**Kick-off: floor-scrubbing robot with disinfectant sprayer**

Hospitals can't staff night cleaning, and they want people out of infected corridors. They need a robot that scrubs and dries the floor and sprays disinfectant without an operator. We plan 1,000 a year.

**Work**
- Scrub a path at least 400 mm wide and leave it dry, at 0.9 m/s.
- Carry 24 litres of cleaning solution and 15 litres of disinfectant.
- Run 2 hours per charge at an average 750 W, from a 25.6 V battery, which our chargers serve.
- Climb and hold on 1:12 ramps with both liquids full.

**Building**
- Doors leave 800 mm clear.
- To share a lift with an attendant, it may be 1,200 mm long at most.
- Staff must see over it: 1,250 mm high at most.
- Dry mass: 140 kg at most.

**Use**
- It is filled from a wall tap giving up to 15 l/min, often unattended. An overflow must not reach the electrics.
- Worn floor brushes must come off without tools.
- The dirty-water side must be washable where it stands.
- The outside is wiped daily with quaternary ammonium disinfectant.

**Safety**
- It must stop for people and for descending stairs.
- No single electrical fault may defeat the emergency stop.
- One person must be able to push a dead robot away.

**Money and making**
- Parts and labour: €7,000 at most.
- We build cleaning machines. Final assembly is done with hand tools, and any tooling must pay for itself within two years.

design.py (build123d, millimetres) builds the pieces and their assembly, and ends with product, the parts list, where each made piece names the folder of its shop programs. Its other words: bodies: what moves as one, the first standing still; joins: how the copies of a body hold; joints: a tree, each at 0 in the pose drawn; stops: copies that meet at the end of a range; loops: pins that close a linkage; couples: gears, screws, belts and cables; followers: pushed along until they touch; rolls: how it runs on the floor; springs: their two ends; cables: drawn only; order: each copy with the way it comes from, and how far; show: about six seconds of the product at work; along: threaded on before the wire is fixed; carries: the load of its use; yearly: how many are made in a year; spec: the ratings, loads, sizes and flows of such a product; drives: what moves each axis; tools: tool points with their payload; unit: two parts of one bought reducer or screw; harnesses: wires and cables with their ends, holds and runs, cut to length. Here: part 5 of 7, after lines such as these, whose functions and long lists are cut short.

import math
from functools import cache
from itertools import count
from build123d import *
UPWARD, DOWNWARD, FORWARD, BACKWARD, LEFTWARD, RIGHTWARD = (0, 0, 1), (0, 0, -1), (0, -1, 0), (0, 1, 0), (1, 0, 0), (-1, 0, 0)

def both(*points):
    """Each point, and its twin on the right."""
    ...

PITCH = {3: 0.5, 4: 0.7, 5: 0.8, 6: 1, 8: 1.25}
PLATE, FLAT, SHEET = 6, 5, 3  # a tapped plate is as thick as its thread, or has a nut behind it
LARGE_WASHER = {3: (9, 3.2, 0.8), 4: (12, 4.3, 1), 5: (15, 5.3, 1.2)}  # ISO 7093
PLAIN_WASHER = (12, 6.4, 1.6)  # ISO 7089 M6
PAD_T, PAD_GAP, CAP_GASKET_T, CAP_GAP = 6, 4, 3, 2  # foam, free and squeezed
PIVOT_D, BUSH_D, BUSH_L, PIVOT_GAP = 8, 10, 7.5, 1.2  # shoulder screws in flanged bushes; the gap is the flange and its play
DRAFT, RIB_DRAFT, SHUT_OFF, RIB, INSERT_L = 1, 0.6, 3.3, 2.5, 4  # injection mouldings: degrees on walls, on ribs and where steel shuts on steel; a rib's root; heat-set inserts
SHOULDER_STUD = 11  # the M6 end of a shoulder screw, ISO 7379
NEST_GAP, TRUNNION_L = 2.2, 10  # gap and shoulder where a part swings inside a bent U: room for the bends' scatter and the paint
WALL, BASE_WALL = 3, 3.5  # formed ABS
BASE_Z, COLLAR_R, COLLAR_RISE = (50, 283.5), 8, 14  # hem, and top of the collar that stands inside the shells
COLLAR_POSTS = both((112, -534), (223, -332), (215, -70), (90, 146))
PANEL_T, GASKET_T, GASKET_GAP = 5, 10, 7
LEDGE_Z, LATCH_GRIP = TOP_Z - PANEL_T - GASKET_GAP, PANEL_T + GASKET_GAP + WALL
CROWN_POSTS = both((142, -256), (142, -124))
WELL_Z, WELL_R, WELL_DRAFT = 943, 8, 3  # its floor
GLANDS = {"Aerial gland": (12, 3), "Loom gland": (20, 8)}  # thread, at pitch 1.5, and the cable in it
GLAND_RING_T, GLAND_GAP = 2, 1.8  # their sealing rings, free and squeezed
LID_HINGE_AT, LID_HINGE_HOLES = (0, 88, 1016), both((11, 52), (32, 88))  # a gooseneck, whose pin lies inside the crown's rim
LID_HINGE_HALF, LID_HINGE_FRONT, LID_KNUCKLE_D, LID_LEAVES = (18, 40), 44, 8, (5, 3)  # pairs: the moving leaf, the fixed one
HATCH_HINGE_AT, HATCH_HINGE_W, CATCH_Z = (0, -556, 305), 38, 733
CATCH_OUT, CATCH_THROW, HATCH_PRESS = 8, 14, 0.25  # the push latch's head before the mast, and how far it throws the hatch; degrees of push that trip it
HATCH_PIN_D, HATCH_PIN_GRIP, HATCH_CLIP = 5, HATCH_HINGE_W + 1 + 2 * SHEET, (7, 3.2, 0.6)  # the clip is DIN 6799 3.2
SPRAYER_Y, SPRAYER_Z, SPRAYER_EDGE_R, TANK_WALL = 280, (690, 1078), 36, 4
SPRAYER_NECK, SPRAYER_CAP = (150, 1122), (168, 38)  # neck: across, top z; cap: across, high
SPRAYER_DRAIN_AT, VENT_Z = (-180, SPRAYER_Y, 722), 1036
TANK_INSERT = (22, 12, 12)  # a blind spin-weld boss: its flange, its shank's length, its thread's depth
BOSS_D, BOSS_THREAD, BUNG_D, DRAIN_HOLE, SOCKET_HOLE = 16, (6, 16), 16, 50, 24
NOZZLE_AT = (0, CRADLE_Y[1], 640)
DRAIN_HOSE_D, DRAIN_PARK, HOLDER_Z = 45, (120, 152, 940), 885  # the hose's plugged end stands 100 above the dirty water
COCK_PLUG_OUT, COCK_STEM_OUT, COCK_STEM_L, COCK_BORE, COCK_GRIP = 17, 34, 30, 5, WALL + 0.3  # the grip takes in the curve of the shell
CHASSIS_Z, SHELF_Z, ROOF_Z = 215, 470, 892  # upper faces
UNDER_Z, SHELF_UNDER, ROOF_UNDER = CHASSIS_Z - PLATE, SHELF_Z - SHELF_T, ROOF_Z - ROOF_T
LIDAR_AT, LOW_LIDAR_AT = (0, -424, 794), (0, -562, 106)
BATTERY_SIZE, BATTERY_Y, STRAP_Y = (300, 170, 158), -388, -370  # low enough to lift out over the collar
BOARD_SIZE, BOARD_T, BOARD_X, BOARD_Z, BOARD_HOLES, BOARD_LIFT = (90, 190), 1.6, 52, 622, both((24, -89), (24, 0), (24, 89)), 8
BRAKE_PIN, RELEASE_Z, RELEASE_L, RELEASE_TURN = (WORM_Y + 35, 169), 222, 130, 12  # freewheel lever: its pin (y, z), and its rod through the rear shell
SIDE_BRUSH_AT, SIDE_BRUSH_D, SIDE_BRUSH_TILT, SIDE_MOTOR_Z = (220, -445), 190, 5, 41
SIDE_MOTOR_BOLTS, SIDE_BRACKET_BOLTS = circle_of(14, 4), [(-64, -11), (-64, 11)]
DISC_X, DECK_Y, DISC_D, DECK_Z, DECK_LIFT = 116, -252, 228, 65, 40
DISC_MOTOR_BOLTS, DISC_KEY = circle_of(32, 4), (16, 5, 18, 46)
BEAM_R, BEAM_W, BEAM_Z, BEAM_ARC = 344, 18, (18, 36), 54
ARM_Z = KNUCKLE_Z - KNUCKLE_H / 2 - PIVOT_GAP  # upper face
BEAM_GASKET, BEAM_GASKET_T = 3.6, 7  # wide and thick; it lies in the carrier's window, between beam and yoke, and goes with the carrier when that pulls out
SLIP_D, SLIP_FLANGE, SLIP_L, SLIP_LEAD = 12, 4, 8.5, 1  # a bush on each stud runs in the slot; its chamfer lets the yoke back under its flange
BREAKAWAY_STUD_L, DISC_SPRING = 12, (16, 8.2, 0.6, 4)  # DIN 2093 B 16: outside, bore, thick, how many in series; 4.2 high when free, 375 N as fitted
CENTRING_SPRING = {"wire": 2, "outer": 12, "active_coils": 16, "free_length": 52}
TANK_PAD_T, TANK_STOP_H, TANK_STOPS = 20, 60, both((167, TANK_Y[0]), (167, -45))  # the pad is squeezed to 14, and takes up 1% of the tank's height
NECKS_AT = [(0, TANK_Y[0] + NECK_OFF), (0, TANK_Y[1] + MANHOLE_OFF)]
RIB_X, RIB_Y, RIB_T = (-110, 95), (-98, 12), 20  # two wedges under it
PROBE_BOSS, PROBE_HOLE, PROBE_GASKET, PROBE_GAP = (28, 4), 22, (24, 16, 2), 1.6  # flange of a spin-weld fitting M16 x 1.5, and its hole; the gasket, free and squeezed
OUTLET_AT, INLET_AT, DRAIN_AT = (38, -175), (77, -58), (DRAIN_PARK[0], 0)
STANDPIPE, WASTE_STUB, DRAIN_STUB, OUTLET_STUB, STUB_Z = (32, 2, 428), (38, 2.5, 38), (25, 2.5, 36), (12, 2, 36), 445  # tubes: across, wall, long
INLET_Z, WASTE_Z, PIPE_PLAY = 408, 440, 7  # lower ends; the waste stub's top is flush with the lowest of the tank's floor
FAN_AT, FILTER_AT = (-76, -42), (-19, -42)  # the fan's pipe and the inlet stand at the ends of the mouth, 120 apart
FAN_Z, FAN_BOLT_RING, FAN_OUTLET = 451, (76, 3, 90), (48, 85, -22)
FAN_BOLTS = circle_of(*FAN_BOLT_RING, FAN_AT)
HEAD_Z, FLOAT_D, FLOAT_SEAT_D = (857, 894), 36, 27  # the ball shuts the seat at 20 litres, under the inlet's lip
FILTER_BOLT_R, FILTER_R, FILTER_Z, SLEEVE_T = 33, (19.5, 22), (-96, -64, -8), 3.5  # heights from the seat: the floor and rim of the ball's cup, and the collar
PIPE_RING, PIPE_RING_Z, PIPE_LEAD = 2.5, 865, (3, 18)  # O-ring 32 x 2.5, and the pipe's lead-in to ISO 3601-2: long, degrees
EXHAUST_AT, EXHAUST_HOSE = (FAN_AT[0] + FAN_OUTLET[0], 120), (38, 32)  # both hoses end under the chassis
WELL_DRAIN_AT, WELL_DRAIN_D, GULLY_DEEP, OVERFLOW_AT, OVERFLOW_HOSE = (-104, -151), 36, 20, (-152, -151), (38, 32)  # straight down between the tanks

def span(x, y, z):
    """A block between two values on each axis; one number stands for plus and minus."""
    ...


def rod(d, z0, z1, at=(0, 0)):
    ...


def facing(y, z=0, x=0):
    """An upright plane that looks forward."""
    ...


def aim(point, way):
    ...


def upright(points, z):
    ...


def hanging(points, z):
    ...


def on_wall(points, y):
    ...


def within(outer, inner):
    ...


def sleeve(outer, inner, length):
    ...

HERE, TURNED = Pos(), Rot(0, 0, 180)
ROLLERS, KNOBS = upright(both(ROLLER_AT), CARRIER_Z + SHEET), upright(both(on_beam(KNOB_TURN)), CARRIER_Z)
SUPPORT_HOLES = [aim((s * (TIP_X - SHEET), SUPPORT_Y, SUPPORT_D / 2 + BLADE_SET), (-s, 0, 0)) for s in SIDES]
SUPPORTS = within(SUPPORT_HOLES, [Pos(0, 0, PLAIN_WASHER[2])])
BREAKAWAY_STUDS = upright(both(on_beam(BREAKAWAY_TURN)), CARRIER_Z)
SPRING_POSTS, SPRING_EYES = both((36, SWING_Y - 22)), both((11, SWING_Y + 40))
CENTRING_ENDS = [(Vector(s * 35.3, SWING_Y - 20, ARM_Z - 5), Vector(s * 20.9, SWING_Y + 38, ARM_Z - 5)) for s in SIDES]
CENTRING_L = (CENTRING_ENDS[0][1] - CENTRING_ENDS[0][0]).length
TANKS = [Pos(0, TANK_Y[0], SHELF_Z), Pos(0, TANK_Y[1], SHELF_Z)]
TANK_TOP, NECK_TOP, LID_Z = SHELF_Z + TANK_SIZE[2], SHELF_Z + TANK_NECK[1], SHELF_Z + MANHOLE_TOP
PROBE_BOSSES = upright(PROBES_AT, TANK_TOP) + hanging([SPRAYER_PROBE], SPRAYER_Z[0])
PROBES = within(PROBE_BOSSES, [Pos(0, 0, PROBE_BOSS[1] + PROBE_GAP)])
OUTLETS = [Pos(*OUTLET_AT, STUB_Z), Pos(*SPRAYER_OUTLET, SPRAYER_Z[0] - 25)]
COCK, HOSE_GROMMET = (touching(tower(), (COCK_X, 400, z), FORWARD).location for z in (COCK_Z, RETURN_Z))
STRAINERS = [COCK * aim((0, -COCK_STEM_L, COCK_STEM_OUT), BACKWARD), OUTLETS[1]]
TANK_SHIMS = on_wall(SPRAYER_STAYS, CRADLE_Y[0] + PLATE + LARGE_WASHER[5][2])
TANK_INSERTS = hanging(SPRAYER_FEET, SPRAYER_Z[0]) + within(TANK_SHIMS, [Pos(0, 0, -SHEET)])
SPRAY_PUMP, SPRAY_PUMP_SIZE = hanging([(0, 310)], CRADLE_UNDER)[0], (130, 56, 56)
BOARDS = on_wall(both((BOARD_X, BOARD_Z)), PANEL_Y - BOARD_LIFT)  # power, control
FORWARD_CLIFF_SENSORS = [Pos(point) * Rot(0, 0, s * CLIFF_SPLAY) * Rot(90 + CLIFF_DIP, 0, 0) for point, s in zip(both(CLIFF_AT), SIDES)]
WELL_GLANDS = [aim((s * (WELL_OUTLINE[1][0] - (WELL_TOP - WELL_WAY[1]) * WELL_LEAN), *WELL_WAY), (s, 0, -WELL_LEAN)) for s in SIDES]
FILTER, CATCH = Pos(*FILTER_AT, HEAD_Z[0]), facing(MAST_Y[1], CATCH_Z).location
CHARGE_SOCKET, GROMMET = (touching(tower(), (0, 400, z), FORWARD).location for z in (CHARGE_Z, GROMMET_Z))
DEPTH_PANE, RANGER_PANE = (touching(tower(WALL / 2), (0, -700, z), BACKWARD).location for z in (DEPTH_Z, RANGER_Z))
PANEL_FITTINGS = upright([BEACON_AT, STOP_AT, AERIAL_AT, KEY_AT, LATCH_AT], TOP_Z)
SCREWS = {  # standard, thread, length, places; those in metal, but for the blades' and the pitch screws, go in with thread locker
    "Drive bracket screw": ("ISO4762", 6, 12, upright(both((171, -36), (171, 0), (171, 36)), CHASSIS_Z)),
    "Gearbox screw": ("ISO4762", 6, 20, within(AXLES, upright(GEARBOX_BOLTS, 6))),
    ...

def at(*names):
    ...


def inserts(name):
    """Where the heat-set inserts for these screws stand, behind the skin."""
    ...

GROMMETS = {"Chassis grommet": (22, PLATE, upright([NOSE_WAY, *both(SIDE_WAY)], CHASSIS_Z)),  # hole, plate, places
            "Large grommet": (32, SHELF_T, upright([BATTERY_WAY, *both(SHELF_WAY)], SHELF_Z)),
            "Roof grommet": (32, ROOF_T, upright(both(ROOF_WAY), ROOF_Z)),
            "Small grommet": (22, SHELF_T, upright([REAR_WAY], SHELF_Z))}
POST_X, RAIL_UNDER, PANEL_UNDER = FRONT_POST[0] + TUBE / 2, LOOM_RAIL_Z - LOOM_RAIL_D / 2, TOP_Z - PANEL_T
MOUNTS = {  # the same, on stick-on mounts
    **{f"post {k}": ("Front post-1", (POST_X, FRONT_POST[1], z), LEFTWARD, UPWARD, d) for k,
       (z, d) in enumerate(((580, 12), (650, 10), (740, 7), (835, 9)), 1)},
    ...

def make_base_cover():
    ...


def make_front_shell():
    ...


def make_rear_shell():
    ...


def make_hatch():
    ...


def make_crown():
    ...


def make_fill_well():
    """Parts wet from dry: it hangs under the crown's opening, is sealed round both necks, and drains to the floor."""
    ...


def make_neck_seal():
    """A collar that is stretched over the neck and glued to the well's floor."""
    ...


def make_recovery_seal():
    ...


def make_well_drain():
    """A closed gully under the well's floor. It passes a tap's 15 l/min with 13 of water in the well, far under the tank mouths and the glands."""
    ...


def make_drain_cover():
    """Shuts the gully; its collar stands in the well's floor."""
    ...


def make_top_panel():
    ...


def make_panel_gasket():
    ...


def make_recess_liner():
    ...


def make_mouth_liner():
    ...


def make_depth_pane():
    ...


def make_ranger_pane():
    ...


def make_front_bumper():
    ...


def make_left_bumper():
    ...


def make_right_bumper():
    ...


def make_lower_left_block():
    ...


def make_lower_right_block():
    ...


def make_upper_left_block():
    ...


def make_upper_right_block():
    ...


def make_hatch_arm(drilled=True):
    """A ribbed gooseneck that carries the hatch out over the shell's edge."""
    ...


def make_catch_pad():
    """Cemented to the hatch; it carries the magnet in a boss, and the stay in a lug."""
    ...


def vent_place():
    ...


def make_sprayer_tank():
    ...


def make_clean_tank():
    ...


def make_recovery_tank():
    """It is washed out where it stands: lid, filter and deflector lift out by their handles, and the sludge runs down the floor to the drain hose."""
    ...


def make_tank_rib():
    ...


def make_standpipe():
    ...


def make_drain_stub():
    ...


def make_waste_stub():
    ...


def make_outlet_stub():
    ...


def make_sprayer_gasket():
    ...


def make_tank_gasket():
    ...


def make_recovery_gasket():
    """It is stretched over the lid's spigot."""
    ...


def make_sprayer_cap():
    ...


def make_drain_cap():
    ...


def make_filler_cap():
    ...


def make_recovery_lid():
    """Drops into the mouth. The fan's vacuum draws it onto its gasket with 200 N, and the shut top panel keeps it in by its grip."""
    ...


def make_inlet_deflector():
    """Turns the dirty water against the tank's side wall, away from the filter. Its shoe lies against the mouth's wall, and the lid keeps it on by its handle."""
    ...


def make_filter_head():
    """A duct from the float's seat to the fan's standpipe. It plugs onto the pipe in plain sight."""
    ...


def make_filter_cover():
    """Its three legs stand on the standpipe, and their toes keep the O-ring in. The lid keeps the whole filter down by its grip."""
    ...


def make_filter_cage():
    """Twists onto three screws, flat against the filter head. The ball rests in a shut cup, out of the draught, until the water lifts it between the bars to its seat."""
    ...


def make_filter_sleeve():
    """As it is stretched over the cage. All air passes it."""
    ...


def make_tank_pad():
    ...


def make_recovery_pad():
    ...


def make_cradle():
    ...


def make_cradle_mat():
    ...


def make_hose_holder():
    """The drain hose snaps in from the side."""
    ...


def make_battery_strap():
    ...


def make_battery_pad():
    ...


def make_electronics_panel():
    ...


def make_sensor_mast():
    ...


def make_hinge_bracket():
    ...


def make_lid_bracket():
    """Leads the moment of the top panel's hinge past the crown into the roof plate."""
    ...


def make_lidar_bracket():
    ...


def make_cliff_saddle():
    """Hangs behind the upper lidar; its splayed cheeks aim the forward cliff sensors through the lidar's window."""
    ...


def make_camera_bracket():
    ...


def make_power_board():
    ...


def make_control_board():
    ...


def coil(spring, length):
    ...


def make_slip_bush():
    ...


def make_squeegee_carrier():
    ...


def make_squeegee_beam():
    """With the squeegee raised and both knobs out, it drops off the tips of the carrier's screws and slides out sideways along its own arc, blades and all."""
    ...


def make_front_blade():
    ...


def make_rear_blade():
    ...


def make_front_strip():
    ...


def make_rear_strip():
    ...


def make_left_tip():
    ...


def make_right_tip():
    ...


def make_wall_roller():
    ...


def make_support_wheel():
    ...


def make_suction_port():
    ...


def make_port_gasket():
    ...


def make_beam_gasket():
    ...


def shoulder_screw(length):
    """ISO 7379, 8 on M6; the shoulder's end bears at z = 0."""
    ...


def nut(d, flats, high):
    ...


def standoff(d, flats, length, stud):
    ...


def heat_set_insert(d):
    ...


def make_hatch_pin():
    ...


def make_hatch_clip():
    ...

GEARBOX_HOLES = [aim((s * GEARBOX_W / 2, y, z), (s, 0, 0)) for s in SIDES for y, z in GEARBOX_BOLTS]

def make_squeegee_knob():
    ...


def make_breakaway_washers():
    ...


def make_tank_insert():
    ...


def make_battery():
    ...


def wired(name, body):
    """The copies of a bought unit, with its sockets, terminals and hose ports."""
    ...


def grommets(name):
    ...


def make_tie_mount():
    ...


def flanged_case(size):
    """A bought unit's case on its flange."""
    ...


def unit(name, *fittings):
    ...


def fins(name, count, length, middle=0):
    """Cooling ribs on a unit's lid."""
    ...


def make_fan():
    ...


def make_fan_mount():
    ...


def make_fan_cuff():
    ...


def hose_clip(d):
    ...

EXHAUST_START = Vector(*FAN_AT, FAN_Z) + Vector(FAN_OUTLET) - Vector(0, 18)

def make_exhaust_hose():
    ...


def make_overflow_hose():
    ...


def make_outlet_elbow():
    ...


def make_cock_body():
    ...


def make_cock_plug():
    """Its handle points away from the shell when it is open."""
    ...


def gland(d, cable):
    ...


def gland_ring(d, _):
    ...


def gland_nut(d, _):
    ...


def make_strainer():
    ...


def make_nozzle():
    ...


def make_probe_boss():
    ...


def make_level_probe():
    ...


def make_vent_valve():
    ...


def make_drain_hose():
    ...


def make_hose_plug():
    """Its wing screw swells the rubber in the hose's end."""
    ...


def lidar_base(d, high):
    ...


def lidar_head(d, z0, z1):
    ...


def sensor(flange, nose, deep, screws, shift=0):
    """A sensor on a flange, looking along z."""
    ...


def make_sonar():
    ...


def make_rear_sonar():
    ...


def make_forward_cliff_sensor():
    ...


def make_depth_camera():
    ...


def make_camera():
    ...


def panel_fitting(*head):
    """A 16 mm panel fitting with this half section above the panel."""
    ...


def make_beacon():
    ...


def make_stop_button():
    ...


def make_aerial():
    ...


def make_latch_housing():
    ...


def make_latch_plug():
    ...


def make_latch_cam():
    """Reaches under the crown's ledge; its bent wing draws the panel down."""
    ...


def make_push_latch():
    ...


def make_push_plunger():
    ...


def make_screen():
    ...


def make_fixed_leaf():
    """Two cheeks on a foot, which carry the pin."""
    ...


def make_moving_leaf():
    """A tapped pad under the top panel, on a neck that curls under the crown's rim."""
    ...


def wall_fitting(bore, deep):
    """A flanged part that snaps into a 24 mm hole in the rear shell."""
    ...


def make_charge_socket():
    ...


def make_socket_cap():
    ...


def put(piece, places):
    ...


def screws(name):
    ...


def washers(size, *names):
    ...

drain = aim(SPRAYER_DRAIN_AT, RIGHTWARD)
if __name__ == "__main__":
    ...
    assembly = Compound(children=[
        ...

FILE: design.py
        *put(make_slip_bush(), within(BREAKAWAY_STUDS, hanging([(0, 0)], FLAT + SLIP_FLANGE))),  # Slip bush
        *put(make_breakaway_washers(), within(BREAKAWAY_STUDS, [Pos(0, 0, FLAT + SLIP_FLANGE)])),  # Breakaway washers
        *put(shoulder_screw(BREAKAWAY_STUD_L), BREAKAWAY_STUDS),  # Breakaway stud
        HERE * make_squeegee_carrier(),  # Squeegee carrier-1
        *put(make_squeegee_knob(), KNOBS),  # Squeegee knob
        HERE * make_squeegee_beam(),  # Squeegee beam-1
        HERE * make_front_blade(),  # Front blade-1
        HERE * make_rear_blade(),  # Rear blade-1
        HERE * make_front_strip(),  # Front strip-1
        HERE * make_rear_strip(),  # Rear strip-1
        HERE * make_left_tip(),  # Left tip-1
        HERE * make_right_tip(),  # Right tip-1
        HERE * make_suction_port(),  # Suction port-1
        HERE * make_port_gasket(),  # Port gasket-1
        Pos(0, 0, BEAM_Z[1] + (FLAT - BEAM_GASKET_T) / 2) * make_beam_gasket(),  # Beam gasket-1
        *put(make_wall_roller(), within(ROLLERS, [Pos(0, 0, 0.2)])),  # Wall roller
        *put(make_support_wheel(), within(SUPPORTS, [Pos(0, 0, 0.2)])),  # Support wheel
        *put(shoulder_screw(12), ROLLERS + SUPPORTS),  # Roller screw
        *put(sleeve(*PLAIN_WASHER), SUPPORT_HOLES),  # Support washer
        *put(nut(6, 10, 5.2), within(ROLLERS + SUPPORT_HOLES, hanging([(0, 0)], -SHEET))),  # Roller nut
        *put(nut(4, 7, 3.2), hanging(SPRING_POSTS, ARM_Z + PIVOT_GAP)),  # Post nut
        *put(coil(CENTRING_SPRING, CENTRING_L), [aim(a, b - a) for a, b in CENTRING_ENDS]),  # Centring spring

        TANKS[0] * make_clean_tank(),  # Clean tank-1
        TANKS[1] * make_recovery_tank(),  # Recovery tank-1
        *put(make_tank_rib(), [facing(y, SHELF_Z).location for y in RIB_Y]),  # Tank rib
        *put(make_standpipe(), [Pos(*INLET_AT, INLET_Z), Pos(*FAN_AT, STUB_Z)]),  # Standpipe
        Pos(*INLET_AT, INLET_Z + STANDPIPE[2]) * make_inlet_deflector(),  # Inlet deflector-1
        Pos(*DRAIN_AT, WASTE_Z) * make_waste_stub(),  # Waste stub-1
        aim(SPRAYER_DRAIN_AT, LEFTWARD) * make_drain_stub(),  # Drain stub-1
        *put(make_outlet_stub(), OUTLETS),  # Outlet stub
        OUTLETS[0] * make_outlet_elbow(),  # Outlet elbow-1
        COCK * make_cock_body(),  # Cock body-1
        COCK * make_cock_plug(),  # Cock plug-1
        COCK * Pos(0, 0, -COCK_GRIP - 4) * nut(BUNG_D, 20, 4),  # Cock nut-1
        *put(make_strainer(), STRAINERS),  # Strainer
        Pos(*NECKS_AT[0], ROOF_UNDER - TANK_PAD_T) * make_tank_pad(),  # Tank pad-1
        Pos(*NECKS_AT[1], ROOF_UNDER - TANK_PAD_T) * make_recovery_pad(),  # Recovery pad-1
        Pos(*NECKS_AT[0], NECK_TOP - CAP_GASKET_T) * make_tank_gasket(),  # Tank gasket-1
        Pos(*NECKS_AT[1], LID_Z - CAP_GASKET_T) * make_recovery_gasket(),  # Recovery gasket-1
        Pos(*NECKS_AT[0], NECK_TOP) * make_filler_cap(),  # Filler cap-1
        Pos(*NECKS_AT[1], LID_Z) * make_recovery_lid(),  # Recovery lid-1
        HERE * make_filter_head(),  # Filter head-1
        HERE * make_filter_cover(),  # Filter cover-1
        Pos(*FAN_AT, PIPE_RING_Z) * Solid.make_torus(STANDPIPE[0] / 2 + 0.4 * PIPE_RING, PIPE_RING / 2),  # Pipe ring-1
        FILTER * make_filter_cage(),  # Filter cage-1
        FILTER * Pos(0, 0, FILTER_Z[0] + FLOAT_D / 2) * Solid.make_sphere(FLOAT_D / 2),  # Float ball-1
        FILTER * make_filter_sleeve(),  # Filter sleeve-1
        *wired("Level probe", make_level_probe()),  # Level probe
        *put(make_probe_boss(), PROBE_BOSSES),  # Probe boss
        *put(sleeve(*PROBE_GASKET), within(PROBES, [Pos(0, 0, -PROBE_GASKET[2])])),  # Probe gasket
        *wired("Suction fan", make_fan()),  # Suction fan
        *put(make_fan_mount(), upright(FAN_BOLTS, FAN_Z)),  # Fan mount
        Pos(*FAN_AT, FAN_Z) * make_fan_cuff(),  # Fan cuff-1
        HERE * make_drain_hose(),  # Drain hose-1
        Pos(DRAIN_PARK) * make_hose_plug(),  # Hose plug-1
        HERE * make_hose_holder(),  # Hose holder-1
        Pos(*DRAIN_AT, WASTE_Z + 6) * hose_clip(DRAIN_HOSE_D),  # Hose clip-1
        HERE * make_exhaust_hose(),  # Exhaust hose-1
        Plane(EXHAUST_START, UPWARD, BACKWARD).offset(6).location * hose_clip(EXHAUST_HOSE[0]),  # Exhaust clip-1
        HERE * make_fill_well(),  # Fill well-1
        Pos(*NECKS_AT[0], WELL_Z) * make_neck_seal(),  # Neck seal-1
        Pos(*NECKS_AT[1], WELL_Z) * make_recovery_seal(),  # Recovery seal-1
        WELL_GLANDS[0] * gland(*GLANDS["Aerial gland"]),  # Aerial gland-1
        WELL_GLANDS[0] * gland_ring(*GLANDS["Aerial gland"]),  # Aerial gland ring-1
        WELL_GLANDS[0] * gland_nut(*GLANDS["Aerial gland"]),  # Aerial gland nut-1
        WELL_GLANDS[1] * gland(*GLANDS["Loom gland"]),  # Loom gland-1
        WELL_GLANDS[1] * gland_ring(*GLANDS["Loom gland"]),  # Loom gland ring-1
        WELL_GLANDS[1] * gland_nut(*GLANDS["Loom gland"]),  # Loom gland nut-1
        HERE * make_well_drain(),  # Well drain-1
        HERE * make_drain_cover(),  # Drain cover-1
        HERE * make_overflow_hose(),  # Overflow hose-1
        *unit("Dosing pump"),  # Dosing pump
        *unit("Water valve"),  # Water valve

        HERE * make_cradle(),  # Cradle-1
        HERE * make_cradle_mat(),  # Cradle mat-1
        HERE * make_sprayer_tank(),  # Sprayer tank-1
        Pos(0, SPRAYER_Y, SPRAYER_NECK[1]) * make_sprayer_cap(),  # Sprayer cap-1
        drain * make_drain_cap(),  # Drain cap-1
        vent_place() * make_vent_valve(),  # Vent valve-1
        *put(make_tank_insert(), TANK_INSERTS),  # Tank insert
        *put(sleeve(*LARGE_WASHER[5]), TANK_SHIMS),  # Sprayer shim
        *washers(LARGE_WASHER[5], "Sprayer screw"),  # Sprayer washer
        Pos(0, SPRAYER_Y, SPRAYER_NECK[1] - CAP_GASKET_T) * make_sprayer_gasket(),  # Sprayer gasket-1
        *wired("Spray pump", flanged_case(SPRAY_PUMP_SIZE)),  # Spray pump
        aim(NOZZLE_AT, BACKWARD) * make_nozzle(),  # Nozzle-1
        aim(NOZZLE_AT, FORWARD) * Pos(0, 0, PLATE) * nut(13.2, 17, 5),  # Nozzle nut-1

        *wired("Battery", make_battery()),  # Battery
        HERE * make_battery_strap(),  # Battery strap-1
        Pos(0, STRAP_Y, CHASSIS_Z + SHEET + BATTERY_SIZE[2] + PAD_GAP - PAD_T) * make_battery_pad(),  # Battery pad-1
        *unit("Fuse box"),  # Fuse box
        *unit("Isolator", rod(24, 40, 44, (-11, 9)), span((-22, 0), (6, 12), (44, 52))),  # Isolator
        *unit("Contactor"),  # Contactor
        *unit("Precharge relay"),  # Precharge relay
        *unit("Charge diode"),  # Charge diode
        *unit("Wheel driver", *fins("Wheel driver", 10, 44)),  # Wheel driver
        *unit("Brush driver", *fins("Brush driver", 14, 58, 14)),  # Brush driver
        *unit("Computer", *fins("Computer", 14, 76)),  # Computer
        *unit("Router"),  # Router
        *unit("Safety relay"),  # Safety relay
        *unit("Converter", *fins("Converter", 7, 56, 10)),  # Converter
        HERE * make_electronics_panel(),  # Electronics panel-1
        BOARDS[0] * make_power_board(),  # Power board-1
        BOARDS[1] * make_control_board(),  # Control board-1
        *put(standoff(3, 5.5, BOARD_LIFT, 5), within(BOARDS, upright(BOARD_HOLES, -BOARD_LIFT))),  # Board standoff
        HERE * make_sensor_mast(),  # Sensor mast-1
        HERE * make_lidar_bracket(),  # Lidar bracket-1
        HERE * make_camera_bracket(),  # Camera bracket-1
        Pos(LIDAR_AT) * lidar_base(68, 11),  # Lidar base-1
        Pos(LIDAR_AT) * lidar_head(66, 11, 49),  # Lidar window-1
        Pos(LIDAR_AT) * lidar_head(66, 49, 58),  # Lidar cap-1
        *wired("Low lidar base", lidar_base(56, 18)),  # Low lidar base
        Pos(LOW_LIDAR_AT) * lidar_head(50, 18, 42),  # Low lidar window-1
        *wired("Camera", make_camera()),  # Camera
        *wired("Depth camera", make_depth_camera()),  # Depth camera
        *wired("Infrared ranger", sensor((62, 16), (42, 12, 3), 22, (26, 0))),  # Infrared ranger
        *wired("Sonar", make_sonar()),  # Sonar
        *wired("Cliff sensor", sensor((42, 18), (24, 16, 3), 18, (16, 0))),  # Cliff sensor
        HERE * make_cliff_saddle(),  # Cliff saddle-1
        *put(make_forward_cliff_sensor(), FORWARD_CLIFF_SENSORS),  # Forward cliff sensor
        *wired("Rear sonar", make_rear_sonar()),  # Rear sonar

        HERE * make_base_cover(),  # Base cover-1
        *put(standoff(5, 10, BASE_Z[1] - BASE_WALL - CHASSIS_Z, 5), upright(COLLAR_POSTS, CHASSIS_Z)),  # Collar standoff
        HERE * make_mouth_liner(),  # Mouth liner-1
        *wired("Front bumper", make_front_bumper()),  # Front bumper
        HERE * make_left_bumper(),  # Left bumper-1
        HERE * make_right_bumper(),  # Right bumper-1
        HERE * make_front_shell(),  # Front shell-1
        HERE * make_rear_shell(),  # Rear shell-1
        HERE * make_lower_left_block(),  # Lower left block-1
        HERE * make_lower_right_block(),  # Lower right block-1
        HERE * make_upper_left_block(),  # Upper left block-1
        HERE * make_upper_right_block(),  # Upper right block-1
        *put(heat_set_insert(4), inserts("Shell screw")),  # Block insert
        *washers(LARGE_WASHER[4], "Block screw"),  # Block washer
        HERE * make_recess_liner(),  # Recess liner-1
        RANGER_PANE * make_ranger_pane(),  # Ranger pane-1
        *wired("Charge socket", make_charge_socket()),  # Charge socket
        CHARGE_SOCKET * make_socket_cap(),  # Socket cap-1
        *put(wall_fitting(18, 8), [GROMMET, HOSE_GROMMET]),  # Grommet
        HERE * make_hatch(),  # Hatch-1
        DEPTH_PANE * make_depth_pane(),  # Depth pane-1
        HERE * make_hatch_arm(),  # Hatch arm-1
        HERE * make_hinge_bracket(),  # Hinge bracket-1
        aim(HATCH_HINGE_AT, LEFTWARD) * Pos(0, 0, -HATCH_PIN_GRIP / 2) * make_hatch_pin(),  # Hatch pin-1
        Plane(HATCH_HINGE_AT, DOWNWARD, LEFTWARD).offset(HATCH_PIN_GRIP / 2 + 0.5).location * make_hatch_clip(),  # Hatch clip-1
        HERE * make_catch_pad(),  # Catch pad-1
        CATCH * Pos(0, 0, CATCH_OUT) * rod(10, 0, 4),  # Catch magnet-1
        CATCH * make_push_latch(),  # Push latch-1
        CATCH * make_push_plunger(),  # Push plunger-1
        CATCH * Pos(0, 0, -SHEET - 3) * nut(12, 15, 3),  # Push latch nut-1
        *put(heat_set_insert(3), inserts("Hatch screw")),  # Arm insert
        HERE * make_crown(),  # Crown-1
        *put(standoff(5, 10, LEDGE_Z - WALL - ROOF_Z, 5), upright(CROWN_POSTS, ROOF_Z)),  # Crown standoff
        HERE * make_panel_gasket(),  # Panel gasket-1
        HERE * make_top_panel(),  # Top panel-1
        HERE * make_fixed_leaf(),  # Hinge fixed leaf-1
        HERE * make_moving_leaf(),  # Hinge moving leaf-1
        HERE * make_lid_bracket(),  # Lid bracket-1
        *wired("Beacon", make_beacon()),  # Beacon
        *wired("Stop button", make_stop_button()),  # Stop button
        PANEL_FITTINGS[2] * make_aerial(),  # Aerial-1
        *wired("Key switch", panel_fitting((11, 0), (10, 3), (4, 3), (4, 1), (0, 1))),  # Key switch
        PANEL_FITTINGS[4] * make_latch_housing(),  # Latch housing-1
        PANEL_FITTINGS[4] * make_latch_plug(),  # Latch plug-1
        PANEL_FITTINGS[4] * make_latch_cam(),  # Latch cam-1
        *put(nut(16, 20, 4), within(PANEL_FITTINGS, [Pos(0, 0, -PANEL_T - 4)])),  # Panel nut
        *wired("Screen", make_screen()),  # Screen
        *put(make_tie_mount(), [Plane(point, way, normal).location for _, point, normal, way, _ in MOUNTS.values()]),  # Tie mount
        *grommets("Chassis grommet"),  # Chassis grommet
        *grommets("Large grommet"),  # Large grommet
        *grommets("Roof grommet"),  # Roof grommet
        *grommets("Small grommet"),  # Small grommet

        *screws("Drive bracket screw"),  # Drive bracket screw
        *screws("Gearbox screw"),  # Gearbox screw
        *screws("Switch screw"),  # Switch screw
        *screws("Switch bracket screw"),  # Switch bracket screw
        *screws("Wheel screw"),  # Wheel screw
        *screws("Axle screw"),  # Axle screw
        *screws("Castor screw"),  # Castor screw
        *screws("Nose screw"),  # Nose screw
        *screws("Hanger screw"),  # Hanger screw
        *screws("Seat screw"),  # Seat screw
        *screws("Holder screw"),  # Holder screw
        *screws("Side bracket screw"),  # Side bracket screw
        *screws("Side motor screw"),  # Side motor screw
        *screws("Side brush screw"),  # Side brush screw
        *screws("Disc motor screw"),  # Disc motor screw
        *screws("Hood screw"),  # Hood screw
        *screws("Disc hub screw"),  # Disc hub screw

        *screws("Actuator screw"),  # Actuator screw
        *screws("Blade screw"),  # Blade screw
        *screws("Port screw"),  # Port screw
        *screws("Yoke screw"),  # Yoke screw
        *screws("Pitch screw"),  # Pitch screw
        *screws("Tip screw"),  # Tip screw
        *screws("Lever screw"),  # Lever screw
        *screws("Spring post"),  # Spring post
        *screws("Strap screw"),  # Strap screw
        *screws("Frame screw"),  # Frame screw
        *screws("Collar screw"),  # Collar screw
        *screws("Crown screw"),  # Crown screw
        *screws("Shell screw"),  # Shell screw
        *screws("Hatch screw"),  # Hatch screw
        *screws("Block screw"),  # Block screw
        *screws("Panel screw"),  # Panel screw
        *screws("Board screw"),  # Board screw
        *screws("Mast screw"),  # Mast screw
        *screws("Sensor bracket screw"),  # Sensor bracket screw
        *screws("Lidar screw"),  # Lidar screw
        *screws("Sensor screw"),  # Sensor screw
        *screws("Mouth screw"),  # Mouth screw
        *screws("Filter screw"),  # Filter screw
        *screws("Fan screw"),  # Fan screw
        *screws("Unit screw"),  # Unit screw
        *screws("Pump screw"),  # Pump screw
        *screws("Cradle screw"),  # Cradle screw
        *screws("Sprayer screw"),  # Sprayer screw
        *screws("Cliff screw"),  # Cliff screw
        *screws("Saddle screw"),  # Saddle screw
        *screws("Lid bracket screw"),  # Lid bracket screw
        *screws("Latch screw"),  # Latch screw
        *screws("Hinge screw"),  # Hinge screw
    ])


# ======== The product

def n(name, *numbers):
    return [f"{name}-{k}" for k in numbers]


def first(name, count):
    return n(name, *range(1, count + 1))


def one(*names, number=1):
    return [f"{name}-{number}" for name in names]


def half_of(name, k):
    """The left (1) or right (2) one's share of these screws."""
    count = len(at(name)) // 2
    return first(name, 2 * count)[count * (k - 1):count * k]


def mounts_on(*hosts):
    return [f"Tie mount-{k}" for k, (host, *_) in enumerate(MOUNTS.values(), 1) if host in hosts]


def made(material, finish, *names, **more):
    return {name: {"folder": name.lower().replace(" ", "_"), "material": material, "finish": finish, **more} for name in names}


def bought(what, material, finish, grams, *threads, **more):
    return {"bought": what, "material": material, "finish": finish, "grams": grams, **({"threads": sum(threads, [])} if threads else {}), **more}


def thread(d, z0, z1, places=(HERE,), male=False, pitch=None):
    return [{"male": male, "d": d, "pitch": pitch or PITCH[d], "from": (p * Pos(0, 0, z0)).position, "to": (p * Pos(0, 0, z1)).position} for p in places]


def hex_standoff(d, length, grams):
    return bought(f"hexagon standoff M{d} x {length}, male-female", "steel", "zinc steel", grams, thread(d, 0, -5, male=True),
                  thread(d, length, max(length - 2.4 * d, 2)))


DRIVE_UNIT = ("brushless motor 24 V 220 W 3000 rpm 0.7 N m with back-drivable worm gearbox 30:1 (72%), hollow shaft 14, "
              "spring brake 1 N m with latching hand release, Hall sensors and 1024-line encoder")
SIDE_MOTOR = "planetary gear motor 36 mm, 24 V 20 W, 27:1, 130 rpm, 1.1 N m, sealed bearings, sealed socket"
DISC_MOTOR = "planetary gear motor 80 mm, 24 V 150 W, 12:1, 250 rpm, 5 N m, two sealed bearings and lip seal"
ACTUATOR = "electric screw actuator 24 V, 500 N, 10 mm/s, stroke 50, self-locking, two limit switches"
CASTOR = "swivel castor, top plate 76 x 72, 75 x 32 polyurethane on aluminium, 150 kg"
LIDAR, LOW_LIDAR = "planar lidar 25 m, 12 V 4 W over its Ethernet lead", "planar lidar 12 m, USB, 5 V 2 W, with two pulse-tested 24 V protective-field outputs, M8 sockets, IP67"
HINGE = "concealed gooseneck torque hinge, 4 N m, with a stop"
LATCH = "quarter-turn latch 16 mm, slotted, grip 15, with detents"
PUSH_LATCH = "panel-mount push-to-open latch M12 x 45 with a steel head, trips at 2 and throws 14"
SOLUTION_COCK = "quarter-turn angle cock with O-rings, bulkhead M16, push-fit for hose 8 to stem 12"
LIMIT_SWITCH = "sealed limit switch IP67, positive-opening NC contact, plunger stroke 5, potted lead"
HELIX_HOSE = "ribbed polyurethane hose with a steel wire helix and smooth cuffs,"
EDGE = "rubber safety switch edge 29 x 7, IP67, normally closed through a potted 2.7 kOhm resistor"
PANEL_THREAD = thread(16, 0, -14, male=True, pitch=1)
FRAME_PAINT, WHITE, DARK, ORANGE, BLACK = "#3a3d42 paint", "#eef1f5 paint", "#45474d plastic", "#ee4a1e plastic", "black plastic"

PIECES = {
    **made("mild steel S235", FRAME_PAINT, "Chassis", "Sill", "Leg", "Cross rail", "Rear rail", "Loom rail", "Spine", "Battery tray", "Shelf", "Front post",
           "Rear post", "Cradle boss", "Tank stop",
           "Drive bracket", "Switch bracket", "Nose bracket", "Bogie hanger", "Bogie", "Side bracket", "Battery strap", "Sensor mast", "Camera bracket", "Lid bracket"),
    **made("mild steel S235", "black paint", "Electronics panel", "Lidar bracket", "Cliff saddle"),
    **made("stainless steel 304", "stainless steel", "Deck plate", "Deck bridge", "Deck lug", "Deck link", "Disc hub", "Drive plate", "Squeegee arm",
           "Squeegee yoke", "Squeegee carrier", "Lift lever", "Hanger boss", "Deck spring",
           "Front strip", "Rear strip", "Left tip", "Right tip", "Hinge bracket", "Centring spring"),
    **made("stainless steel 316", "stainless steel", "Cradle"),
    **made("steel C45", "zinc steel", "Axle", "Wheel hub"),
    **made("spring steel", "zinc steel", "Bogie spring", "Squeegee spring"),
    **made("aluminium 6061-T6", "aluminium", "Bearing housing", "Knuckle", "Pitch block", "Squeegee beam"),
    **made("aluminium 5052-H32", "aluminium", "Roof plate"),
    **made("acetal (POM)", BLACK, "Spring seat", "Wall roller", "Support wheel", "Slip bush", "Float block", "Side hub"),
    **made("rubber NBR", "black rubber", "Front blade", "Rear blade"),
    **made("rubber EPDM", "black rubber", "Cradle mat"),
    **made("foam", "black rubber", "Sprayer gasket", "Tank gasket", "Recovery gasket", "Neck seal", "Recovery seal", "Tank pad", "Recovery pad",
           "Battery pad", "Port gasket", "Beam gasket"),  # closed-cell EPDM, 60 kPa as squeezed
    **made("foam", "black rubber", "Panel gasket"),  # soft EPDM sponge, 5 kPa as squeezed
    **made("ABS", WHITE, "Front shell", "Rear shell", "Hatch", "Crown", "Recess liner"),
    **made("ABS", DARK, "Base cover", "Mouth liner"),
    **made("ABS", BLACK, "Deck hood", "Fill well", "Well drain", "Drain cover", "Catch pad"),
    **made("PC-ABS", "#2b2833 plastic", "Top panel"),
    **made("acrylic", "#27323d plastic", "Depth pane", "Ranger pane"),  # passes infrared
    **made("PA6-GF30", DARK, "Lower left block", "Lower right block", "Upper left block", "Upper right block", "Hatch arm"),
    **made("PP", DARK, "Filler cap", "Suction port", "Inlet deflector", "Hose holder"),
    **made("PP", "yellow plastic", "Filter cage", "Filter head", "Filter cover", "Recovery lid"),
    **made("PP", ORANGE, "Sprayer cap"),
    **made("HDPE", "#b9c4cc plastic", "Clean tank", "Recovery tank"),
    **made("HDPE", "#dcdcd2 plastic", "Sprayer tank", "Standpipe", "Waste stub", "Drain stub", "Outlet stub", "Tank rib"),
    **made("FR4", "green plastic", "Power board", "Control board"),
    **{name: {"bought": f"{standard} {'' if standard == 'TAPPING' else 'M'}{d}x{length}",
              "finish": {"Shell screw": WHITE, "Hatch screw": WHITE, "Hinge screw": "black paint"}.get(name, "stainless steel")}
       for name, (standard, d, length, _) in SCREWS.items()},
    "Bearing inner ring": {"bought": "BEARING 6204"},
    "Bearing outer ring": {"bought": "BEARING 6204"},
    "Bearing circlip": bought("internal circlip DIN 472 47 x 1.75", "spring steel", "blackened steel", 7, flexible=True),
    **{name: {"bought": size, "finish": "stainless steel"}
       for name, size in (("Post nut", "ISO4032 M4"), ("Roller nut", "ISO4032 M6"), ("Release nut", "ISO4032 M6"), ("Feed nut", "ISO4035 M8"),
                          ("Pitch washer", "ISO7089 M6"), ("Support washer", "ISO7089 M6"))},
    "Hatch pin": bought("headed clevis pin 5 x 48, grooved for an E-clip", "stainless steel", "stainless steel", 8),
    "Hatch clip": {"bought": "DIN6799 3.2"},
    "Clevis pin": bought("headed clevis pin 8 x 38, grooved for an E-clip", "stainless steel", "stainless steel", 17),
    "Clevis clip": {"bought": "DIN6799 6", "finish": "stainless steel"},
    "Catch magnet": {"bought": "MAGNET 10x4"},
    "Arm insert": {"bought": f"INSERT M3x{INSERT_L}"},
    "Block insert": {"bought": f"INSERT M4x{INSERT_L}"},
    "Push latch": bought(PUSH_LATCH, "acetal", BLACK, 7, thread(12, 0, -14, male=True, pitch=1)),
    "Push plunger": bought(PUSH_LATCH, "steel", "zinc steel", 9),
    "Push latch nut": bought("panel nut M12 x 1", "PA6", BLACK, 0.3, thread(12, 0, 3, pitch=1)),
    "Actuator nut": bought("weld nut M8", "mild steel S235", "steel", 5, thread(8, 0, 6.8)),
    "Tube nut": bought("weld-in threaded insert M8 for square tube 20 x 2", "mild steel S235", "steel", 28, thread(8, 0, -18)),
    "Rivet nut": bought("flush knurled rivet nut M4, grip 0.5 to 2.5", "steel", "zinc steel", 1, thread(4, -3, -9), set=True),
    "Wheel gearbox": bought(DRIVE_UNIT, "aluminium", "#5b7fa6 paint", 1000, thread(6, 0, -12, GEARBOX_HOLES)),
    "Worm wheel": bought(DRIVE_UNIT, "bronze", "bronze", 320),
    "Wheel rotor": bought(DRIVE_UNIT, "steel", "steel", 560),
    "Wheel stator": bought(DRIVE_UNIT, "steel", "black paint", 1300),
    "Wheel brake": bought(DRIVE_UNIT, "steel", "zinc steel", 400),
    "Brake lever": bought(DRIVE_UNIT, "steel", "zinc steel", 45, thread(6, 0, -8, on_wall([(0, RELEASE_Z)], BRAKE_PIN[0] - 4))),
    "Release rod": bought(f"stud DIN 976 M6 x {RELEASE_L}", "stainless steel", "stainless steel", 23, thread(6, 0, RELEASE_L, male=True)),
    "Release knob": bought("ball knob DIN 319 25, M6", "PA6", "red plastic", 9, thread(6, -10, 1)),
    "Release switch": bought(LIMIT_SWITCH, "PA6", "red plastic", 14),
    "Switch plunger": bought(LIMIT_SWITCH, "stainless steel", "stainless steel", 2),
    "Squeegee knob": bought("star knob 25 with stainless stud M6 x 16", "stainless steel", "yellow plastic", 12, thread(6, 0, -16, male=True)),
    "Tank insert": bought("blind spin-weld boss with a brass thread M5", "HDPE", "#dcdcd2 plastic", 5, thread(5, SHEET, SHEET - TANK_INSERT[2])),
    "Wheel encoder": bought(DRIVE_UNIT, "PA6", BLACK, 50),
    "Gearbox key": bought("parallel key DIN 6885 A 5 x 5 x 40", "steel C45", "steel", 8),
    "Wheel key": bought("parallel key DIN 6885 A 6 x 6 x 25", "steel C45", "steel", 7),
    "Disc key": bought("parallel key DIN 6885 A 5 x 5 x 18", "stainless steel", "stainless steel", 3),
    "Lip seal": bought("radial shaft seal 28 x 40 x 7", "rubber NBR", "black rubber", 8),
    "Wheel": bought("flange-mounted drive wheel 200 x 50, polyurethane tread on cast iron", "cast iron", "#55585e rubber", 3000),
    "End washer": bought("thick washer DIN 6340 M8", "stainless steel", "stainless steel", 11),
    **{name: bought(f"large washer ISO 7093 M{d}", "stainless steel", "stainless steel", grams)
       for name, d, grams in (("Hood washer", 3, 0.4), ("Block washer", 4, 0.8), ("Seat washer", 5, 1.5), ("Sprayer washer", 5, 1.5), ("Sprayer shim", 5, 1.5))},
    "Thrust washer": bought("polymer thrust washer 8 x 18 x 1", "acetal", "#d8cf9f plastic", 0.3),
    "Thrust pad": bought("polymer thrust washer 10 x 18 x 1.5", "acetal", "#d8cf9f plastic", 0.4),
    "Hose clip": bought("worm-drive hose clip 32-50 x 9", "stainless steel", "stainless steel", 20),
    "Exhaust clip": bought("worm-drive hose clip 30-45 x 9", "stainless steel", "stainless steel", 19),
    "Fan cuff": bought("rubber pipe cuff 32 in 40", "rubber EPDM", "black rubber", 13),
    **{name: bought(f"open rubber grommet for a {d} hole in {t} mm plate", "rubber EPDM", "black rubber", 2) for name, (d, t, _) in GROMMETS.items()},
    "Castor plate": bought(CASTOR, "zinc steel", "zinc steel", 153),
    "Castor fork": bought(CASTOR, "zinc steel", "zinc steel", 240),
    "Castor wheel": bought(CASTOR, "rubber", "#55585e rubber", 210),
    "Pivot bush": bought("flanged polymer bush 8 x 10 x 7.5", "acetal", "#d8cf9f plastic", 0.5),
    **{name: bought(f"shoulder screw ISO 7379 8 x {length}, M6 with locking patch", "stainless steel", "stainless steel", grams, thread(6, 0, -SHOULDER_STUD, male=True))
       for name, length, grams in (("Pivot screw", 8, 11), ("Trunnion screw", TRUNNION_L, 11.5), ("Roller screw", 12, 12),
                                   ("Actuator pin", 20, 15), ("Hanger pin", 8, 11), ("Breakaway stud", BREAKAWAY_STUD_L, 12))},
    "Breakaway washers": bought("four disc springs DIN 2093 B 16 in series, 4.2 high when free", "stainless steel", "stainless steel", 2.8),
    "Side motor": bought(SIDE_MOTOR, "steel", "zinc steel", 397, thread(3, 0, -7, hanging(SIDE_MOTOR_BOLTS, SIDE_MOTOR_Z))),
    "Side shaft": bought(SIDE_MOTOR, "steel", "steel", 16, thread(4, SIDE_MOTOR_Z - 20, SIDE_MOTOR_Z - 10)),
    "Side brush": bought("side brush ring 190, nylon bristles", "nylon bristles", BLACK, 70),
    "Disc motor": bought(DISC_MOTOR, "steel", "black paint", 3900, thread(6, 0, -13, hanging(DISC_MOTOR_BOLTS, DECK_Z))),
    "Disc shaft": bought(DISC_MOTOR, "stainless steel", "stainless steel", 220, thread(8, 35, 51)),
    "Disc brush": bought("disc brush 228 with a centring bore and three twist-lock studs, nylon bristles in a PP back", "nylon bristles", "#7a2320 plastic", 650),
    "Splash skirt": bought("rubber splash skirt 30 x 3.5, endless", "rubber NBR", "black rubber", 135),
    "Skirt band": bought("worm-drive band clip 9 x 0.6, cut to 1,260", "stainless steel", "stainless steel", 64),
    "Feed fitting": bought("push-in fitting M8 for hose 8", "stainless steel", "stainless steel", 14, thread(8, 0, -7, male=True)),
    "Lift actuator": bought(ACTUATOR, "aluminium", "aluminium", 680),
    "Actuator rod": bought(ACTUATOR, "stainless steel", "chrome", 200),
    "Strainer": bought("push-fit mesh strainer, tube 12 to hose 8, with toothed collet clips and O-rings", "PP", "blue plastic", 20),
    "Outlet elbow": bought("push-fit elbow, tube 12 to hose 8, with toothed collet clips and O-rings", "PP", "blue plastic", 9),
    "Cock body": bought(SOLUTION_COCK, "PP", "blue plastic", 20, PANEL_THREAD),
    "Cock plug": bought(SOLUTION_COCK, "PP", "yellow plastic", 4),
    "Cock nut": bought("panel nut M16 x 1", "PA6", BLACK, 1, thread(BUNG_D, 0, 4, pitch=1)),
    **{name + part: piece for name, (d, cable) in GLANDS.items() for part, piece in (
        ("", bought(f"split cable gland M{d} x 1.5, IP68, with an insert for {cable}", "PA6", BLACK, d * d / 50, thread(d, -WALL, 9, male=True, pitch=1.5))),
        (" ring", bought(f"flat sealing ring {d} x {d + 5} x {GLAND_RING_T}", "rubber EPDM", "black rubber", d / 40)),
        (" nut", bought(f"lock nut M{d} x 1.5", "PA6", BLACK, d / 16, thread(d, GLAND_GAP, GLAND_GAP + 5, pitch=1.5))))},
    "Filter sleeve": bought("open-cell foam filter sleeve 43 x 50 x 64", "foam", "#cfdccb plastic", 2),
    "Float ball": bought("hollow float ball 36", "PP", "white plastic", 7, rattles=True),
    "Pipe ring": bought("O-ring 32 x 2.5", "rubber EPDM", "black rubber", 0.6),
    "Level probe": bought("capacitive level probe 360, 5 V, potted, M16 x 1.5, M8 socket, IP68", "PP", BLACK, 35, thread(BUNG_D, 0, -15, male=True, pitch=1.5)),
    "Probe boss": bought("spin-weld tank fitting M16 x 1.5", "HDPE", "#dcdcd2 plastic", 3, thread(BUNG_D, PROBE_BOSS[1], -10, pitch=1.5)),
    "Probe gasket": bought("flat gasket 16 x 24 x 2", "rubber EPDM", "black rubber", 0.6),
    "Suction fan": bought("brushless bypass suction fan 24 V 300 W with tangential outlet 32 and its own driver", "aluminium", "black paint", 1500),
    "Fan mount": bought("rubber buffer 15 x 15, M4 thread and M4 stud cut to 4", "rubber", "black rubber", 8, thread(4, 15, 19, male=True), thread(4, 0, 6.5)),
    "Drain hose": bought(f"{HELIX_HOSE} 38 x 45, bend radius 45", "TPU", "#55585e rubber", 300, flexible=True, tube=DRAIN_HOSE_D),
    "Hose plug": bought("expanding drain plug for a 38 hose, with wing screw", "rubber EPDM", "yellow plastic", 55),
    "Exhaust hose": bought(f"{HELIX_HOSE} 32 x 38, bend radius 38", "TPU", "#55585e rubber", 90, flexible=True, tube=EXHAUST_HOSE[0]),
    "Overflow hose": bought("rubber hose 32 x 38", "rubber EPDM", "#55585e rubber", 280, flexible=True, tube=OVERFLOW_HOSE[0]),
    "Dosing pump": bought("diaphragm dosing pump 24 V 15 W, 1 l/min", "PP", BLACK, 450),
    "Water valve": bought("solenoid water valve 24 V 5 W with two outlets", "PP", "blue plastic", 220),
    "Drain cap": bought("push-on rubber cap for a 25 spout", "rubber EPDM", ORANGE, 28),
    "Vent valve": bought("push-in vent valve 16", "rubber EPDM", "#6b6a68 rubber", 4),
    "Spray pump": bought("diaphragm pump 24 V 40 W, 3 bar, with pressure switch", "PP", BLACK, 620),
    "Nozzle": bought("flat fan nozzle 65 degrees on a G1/4 bulkhead body with anti-drip check valve", "PP", "yellow plastic", 8,
                     thread(13.2, 0, -12, male=True, pitch=1.337)),
    "Nozzle nut": bought("lock nut G1/4", "PP", BLACK, 1, thread(13.2, 0, 5, pitch=1.337)),
    "Battery": bought("LiFePO4 battery 25.6 V 60 Ah with protection board (BMS), thermistor and 80 A fuse", "ABS", "#23466e plastic", 14000),
    "Fuse box": bought("sealed fuse box with negative bus: fuses of 30 (slow), 20, 15, 7.5 and 3 A on its switched feed, 20, 5 and 3 A on its standby feed", "PA6",
                       BLACK, 220),
    "Charge diode": bought("ideal diode module 60 V 30 A, potted", "aluminium", "aluminium", 60),
    "Tie mount": bought("self-adhesive cable tie mount 19 x 19", "PA6", "white plastic", 1),
    "Isolator": bought("battery isolator switch 48 V 100 A", "PA6", "red plastic", 180),
    "Contactor": bought("contactor 100 A with mirror contact, coil 24 V 6 W", "PA6", BLACK, 400),
    "Precharge relay": bought("precharge module: relay 24 V 1 W and 10 Ohm PTC resistor, potted", "PA6", BLACK, 50),
    "Wheel driver": bought("dual brushless driver 24 V, 2 x 30 A peak, CAN, two-channel safe torque off, encoder inputs and low-side brake switches, IP54", "aluminium", "aluminium", 600),
    "Brush driver": bought("dual DC motor driver 24 V, 2 x 20 A peak, CAN, current sensing, IP54", "aluminium", "aluminium", 550),
    "Computer": bought("fanless computer 12 V 25 W with two powered Ethernet ports, IP54", "aluminium", "black paint", 900),
    "Router": bought("5G router, 12 V 6 W over Ethernet, IP54", "aluminium", "#5b7fa6 paint", 260),
    "Safety relay": bought("configurable two-channel safety relay 24 V, IP65: one output group with monitored reset and contactor feedback, one that resets itself; "
                           "inputs for a resistor-monitored switch edge, limit switches and a protective field", "PA6", "yellow plastic", 180),
    "Converter": bought("DC-DC converter 18-36 V to 24 V 2.5 A, 12 V 5 A and 5 V 3 A, with remote on/off, potted", "aluminium", "aluminium", 280),
    "Board standoff": hex_standoff(3, BOARD_LIFT, 1.5),
    "Collar standoff": hex_standoff(5, BASE_Z[1] - BASE_WALL - CHASSIS_Z, 43),
    "Crown standoff": hex_standoff(5, LEDGE_Z - WALL - ROOF_Z, 87),
    "Lidar base": bought(LIDAR, "aluminium", WHITE, 130, thread(3, 0, -9, hanging(both((16, 0)), 0))),
    "Lidar window": bought(LIDAR, "PC", "#1b3f8f plastic", 110),
    "Lidar cap": bought(LIDAR, "PC", WHITE, 20),
    "Low lidar base": bought(LOW_LIDAR, "aluminium", "black paint", 80, thread(3, 0, -9, hanging(both((16, 0)), 0))),
    "Low lidar window": bought(LOW_LIDAR, "PC", "#1d2030 plastic", 40),
    "Camera": bought("USB colour camera 5 V 1 W", "ABS", BLACK, 25),
    "Depth camera": bought("USB stereo depth camera 5 V 3 W", "aluminium", "black paint", 80),
    "Infrared ranger": bought("infrared time-of-flight range sensor 5 V", "ABS", BLACK, 15),
    "Sonar": bought("sealed ultrasonic range sensor 5 V, M8 socket", "ABS", "#2c3238 plastic", 20),
    "Cliff sensor": bought("infrared cliff sensor 5 V, M8 socket, IP67", "ABS", BLACK, 10),
    "Forward cliff sensor": bought("miniature laser time-of-flight distance sensor 5 V, 4 m, with lead", "ABS", BLACK, 10),
    "Rear sonar": bought("sealed snap-in ultrasonic range sensor 5 V", "ABS", "#2c3238 plastic", 12),
    "Front bumper": bought(EDGE + ", 420 long", "rubber EPDM", "#26282e rubber", 88),
    "Left bumper": bought(EDGE + ", 300 long, left, its apron trimmed in front", "rubber EPDM", "#26282e rubber", 50),
    "Right bumper": bought(EDGE + ", 300 long, right, its apron trimmed in front", "rubber EPDM", "#26282e rubber", 50),
    "Charge socket": bought("snap-in charge socket, 4 female contacts 20 A, with travel interlock", "PA6", BLACK, 25),
    "Socket cap": bought("rubber sealing cap for the charge socket", "rubber EPDM", "black rubber", 6),
    "Grommet": bought("rubber grommet 18 x 24", "rubber EPDM", "black rubber", 3),
    "Hinge fixed leaf": bought(HINGE, "zinc", "black paint", 52),
    "Hinge moving leaf": bought(HINGE, "zinc", "black paint", 105, thread(4, 0, -LID_LEAVES[0], upright(LID_HINGE_HOLES[:2], PANEL_UNDER))),
    "Beacon": bought("amber LED beacon 24 V 2 W, M16 stem with seal", "PC", "#ffb81e plastic", 60, PANEL_THREAD),
    "Stop button": bought("emergency stop button 16 mm, low 30 mm head, 2 NC", "PA6", "red plastic", 25, PANEL_THREAD),
    "Aerial": bought("raked 5G stub aerial, M16 stem", "ABS", BLACK, 30, PANEL_THREAD),
    "Key switch": bought("key switch 16 mm, two poles, off, on and reset", "zinc", "black paint", 35, PANEL_THREAD),
    "Latch housing": bought(LATCH, "zinc", "black paint", 16, PANEL_THREAD),
    "Latch plug": bought(LATCH, "zinc", "black paint", 11, thread(4, -LATCH_GRIP - 1.8, -7)),
    "Latch cam": bought("cam 31 x 2 with lead-in wing, for a 6 square", "stainless steel", "stainless steel", 7),
    "Panel nut": bought("panel nut M16 x 1", "PA6", BLACK, 1, thread(16, 0, 4, pitch=1)),
    "Screen": bought("7 inch touch screen, USB-C, 5 V 4 W, adhesive bezel", "glass", "#1f1d26 plastic", 260),
}

HANDS = {1: "left", 2: "right"}
CASTOR_NAMES = {1: "front", 2: "left rear", 3: "right rear"}
BLOCK_INSERTS = {"Lower left block": (1, 3), "Lower right block": (2, 4), "Upper left block": (5, 7), "Upper right block": (6, 8)}
LINK_NAMES = {1: "lower left link", 2: "lower right link", 3: "upper left link", 4: "upper right link"}

BODIES = {
    "frame": ["Chassis-1"],
    **{f"{hand} wheel": [*one("Axle", "Worm wheel", "Gearbox key", "Wheel key", "Wheel hub", "Wheel", "End washer", "Axle screw", number=k),
                         *n("Bearing inner ring", 2 * k - 1, 2 * k), *half_of("Wheel screw", k)] for k, hand in HANDS.items()},
    **{f"{hand} rotor": n("Wheel rotor", k) for k, hand in HANDS.items()},
    **{f"{hand} freewheel": one("Brake lever", "Release rod", "Release nut", "Release knob", number=k) for k, hand in HANDS.items()},
    **{f"{hand} plunger": n("Switch plunger", k) for k, hand in HANDS.items()},
    "bogie": ["Bogie-1", *n("Castor plate", 2, 3), *first("Castor screw", 12)[4:], *n("Spring seat", 1, 2), *n("Seat screw", 1, 2), *n("Seat washer", 1, 2),
              *n("Trunnion screw", 3, 4, 5, 6)],
    **{f"{name} castor {part}": n(f"Castor {part}", k) for k, name in CASTOR_NAMES.items() for part in ("fork", "wheel")},
    **{f"{hand} side brush": one("Side shaft", "Side hub", "Side brush", "Side brush screw", number=k) for k, hand in HANDS.items()},
    **{name: [f"Deck link-{k}", *n("Pivot bush", k, k + 4)] for k, name in LINK_NAMES.items()},
    "deck": [*one("Deck plate", "Deck bridge", "Deck hood", "Splash skirt", "Skirt band"), *first("Deck lug", 2), *first("Disc motor", 2), *first("Disc motor screw", 8),
             *first("Hood washer", 6), *first("Hood screw", 6), *first("Feed fitting", 2), *first("Feed nut", 2), *n("Pivot screw", 5, 6, 7, 8)],
    **{f"{hand} disc": [*one("Disc shaft", "Disc key", "Disc hub", "Drive plate", "Disc brush", "Disc hub screw", number=k), f"End washer-{k + 2}"] for k,
       hand in HANDS.items()},
    "float block": ["Float block-1"],
    "right float block": ["Float block-2"],
    "deck actuator": ["Lift actuator-1"],
    "deck rod": one("Actuator rod", "Clevis pin", "Clevis clip"),
    "squeegee rod": ["Actuator rod-2"],
    "knuckle": [*one("Knuckle", "Lift lever", "Hanger boss", "Hanger pin", "Thrust washer"), *first("Lever screw", 2), *first("Trunnion screw", 2),
                "Pivot screw-9", *first("Thrust pad", 2), *first("Spring post", 2), *first("Post nut", 2),
                *one("Spring seat", "Seat washer", "Seat screw", number=6)],
    "squeegee": [*one("Squeegee arm", "Squeegee beam", "Front blade", "Rear blade", "Front strip", "Rear strip", "Left tip", "Right tip", "Suction port"),
                 "Pivot bush-9", *first("Blade screw", 12), *first("Port screw", 2), *first("Tip screw", 4), *first("Roller screw", 4),
                 *first("Roller nut", 4), *one("Squeegee carrier", "Squeegee yoke", "Pitch block", "Port gasket", "Beam gasket"),
                 *first("Pitch screw", 4), *first("Pitch washer", 4),
                 *[copy for k in HANDS for copy in one("Squeegee knob", "Yoke screw", "Slip bush", "Breakaway washers", "Breakaway stud", "Support washer", number=k)]],
    **{f"{hand} {piece.lower()}": n(piece, k) for k, hand in HANDS.items() for piece in ("Wall roller", "Support wheel")},
    "sprayer cap": one("Sprayer cap", "Sprayer gasket"),
    "filler cap": one("Filler cap", "Tank gasket"),
    "recovery lid": one("Recovery lid", "Recovery gasket"),
    "solution cock": ["Cock plug-1"],
    "hatch": one("Hatch", "Depth pane", "Hatch arm", "Catch pad", "Catch magnet") + first("Hatch screw", 2) + first("Arm insert", 2),
    "hatch plunger": ["Push plunger-1"],
    "top panel": [*one("Top panel", "Hinge moving leaf", "Beacon", "Stop button", "Aerial", "Key switch", "Latch housing", "Screen"), *first("Panel nut", 5),
                  *first("Hinge screw", 2), *mounts_on("Top panel-1")],
    "panel latch": one("Latch plug", "Latch cam", "Latch screw"),
}


def joined(how, to, *copies):
    return [[copy, to, how] for copy in copies]


def paired(how, these, those):
    return [[a, b, how] for a, b in zip(these, those)]


JOINS = [
    # MIG fillets on the frame, TIG on the deck, spin welds on the tanks' stubs and bosses, hot gas on their pipes and ribs
    *joined("weld", "Chassis-1", *first("Sill", 2), *first("Leg", 6), "Battery tray-1"),
    *paired("weld", first("Leg", 6), n("Cross rail", 1, 1, 2, 2) + n("Rear rail", 1, 1)),
    *joined("weld", "Loom rail-1", *first("Leg", 2)),
    *joined("weld", "Spine-1", *first("Cross rail", 2), "Actuator nut-1"),
    *joined("weld", "Shelf-1", *first("Front post", 2), *first("Rear post", 2), *first("Tank stop", 4)),
    *paired("weld", first("Cradle boss", 4), n("Rear post", 1, 2, 1, 2)),
    *joined("weld", "Deck bridge-1", "Deck plate-1", *first("Deck lug", 2)),
    *paired("weld", first("Drive plate", 2) + ["Hanger boss-1"], first("Disc hub", 2) + ["Lift lever-1"]),
    *joined("weld", "Recovery tank-1", *first("Standpipe", 2), *first("Tank rib", 2), "Waste stub-1"),
    *joined("weld", "Clean tank-1", "Outlet stub-1"),
    *joined("weld", "Sprayer tank-1", "Outlet stub-2", "Drain stub-1", *first("Tank insert", 6)),
    *paired("weld", first("Tube nut", 8), first("Leg", 4) + first("Front post", 2) + first("Rear post", 2)),
    *paired("crimp", first("Rivet nut", 4), n("Front post", 1, 2, 1, 2)),
    *paired("press", first("Bearing inner ring", 4), n("Axle", 1, 1, 2, 2)),
    *paired("press", first("Lip seal", 2), first("Bearing housing", 2)),  # the outer rings slide in, between its shoulder and the circlip
    *paired("press", first("Pivot bush", 13), 2 * first("Deck link", 4) + one("Squeegee arm", "Nose bracket", "Nose bracket", "Bogie hanger", "Bogie hanger")),
    *paired("snap", first("Side brush", 2), first("Side hub", 2)),
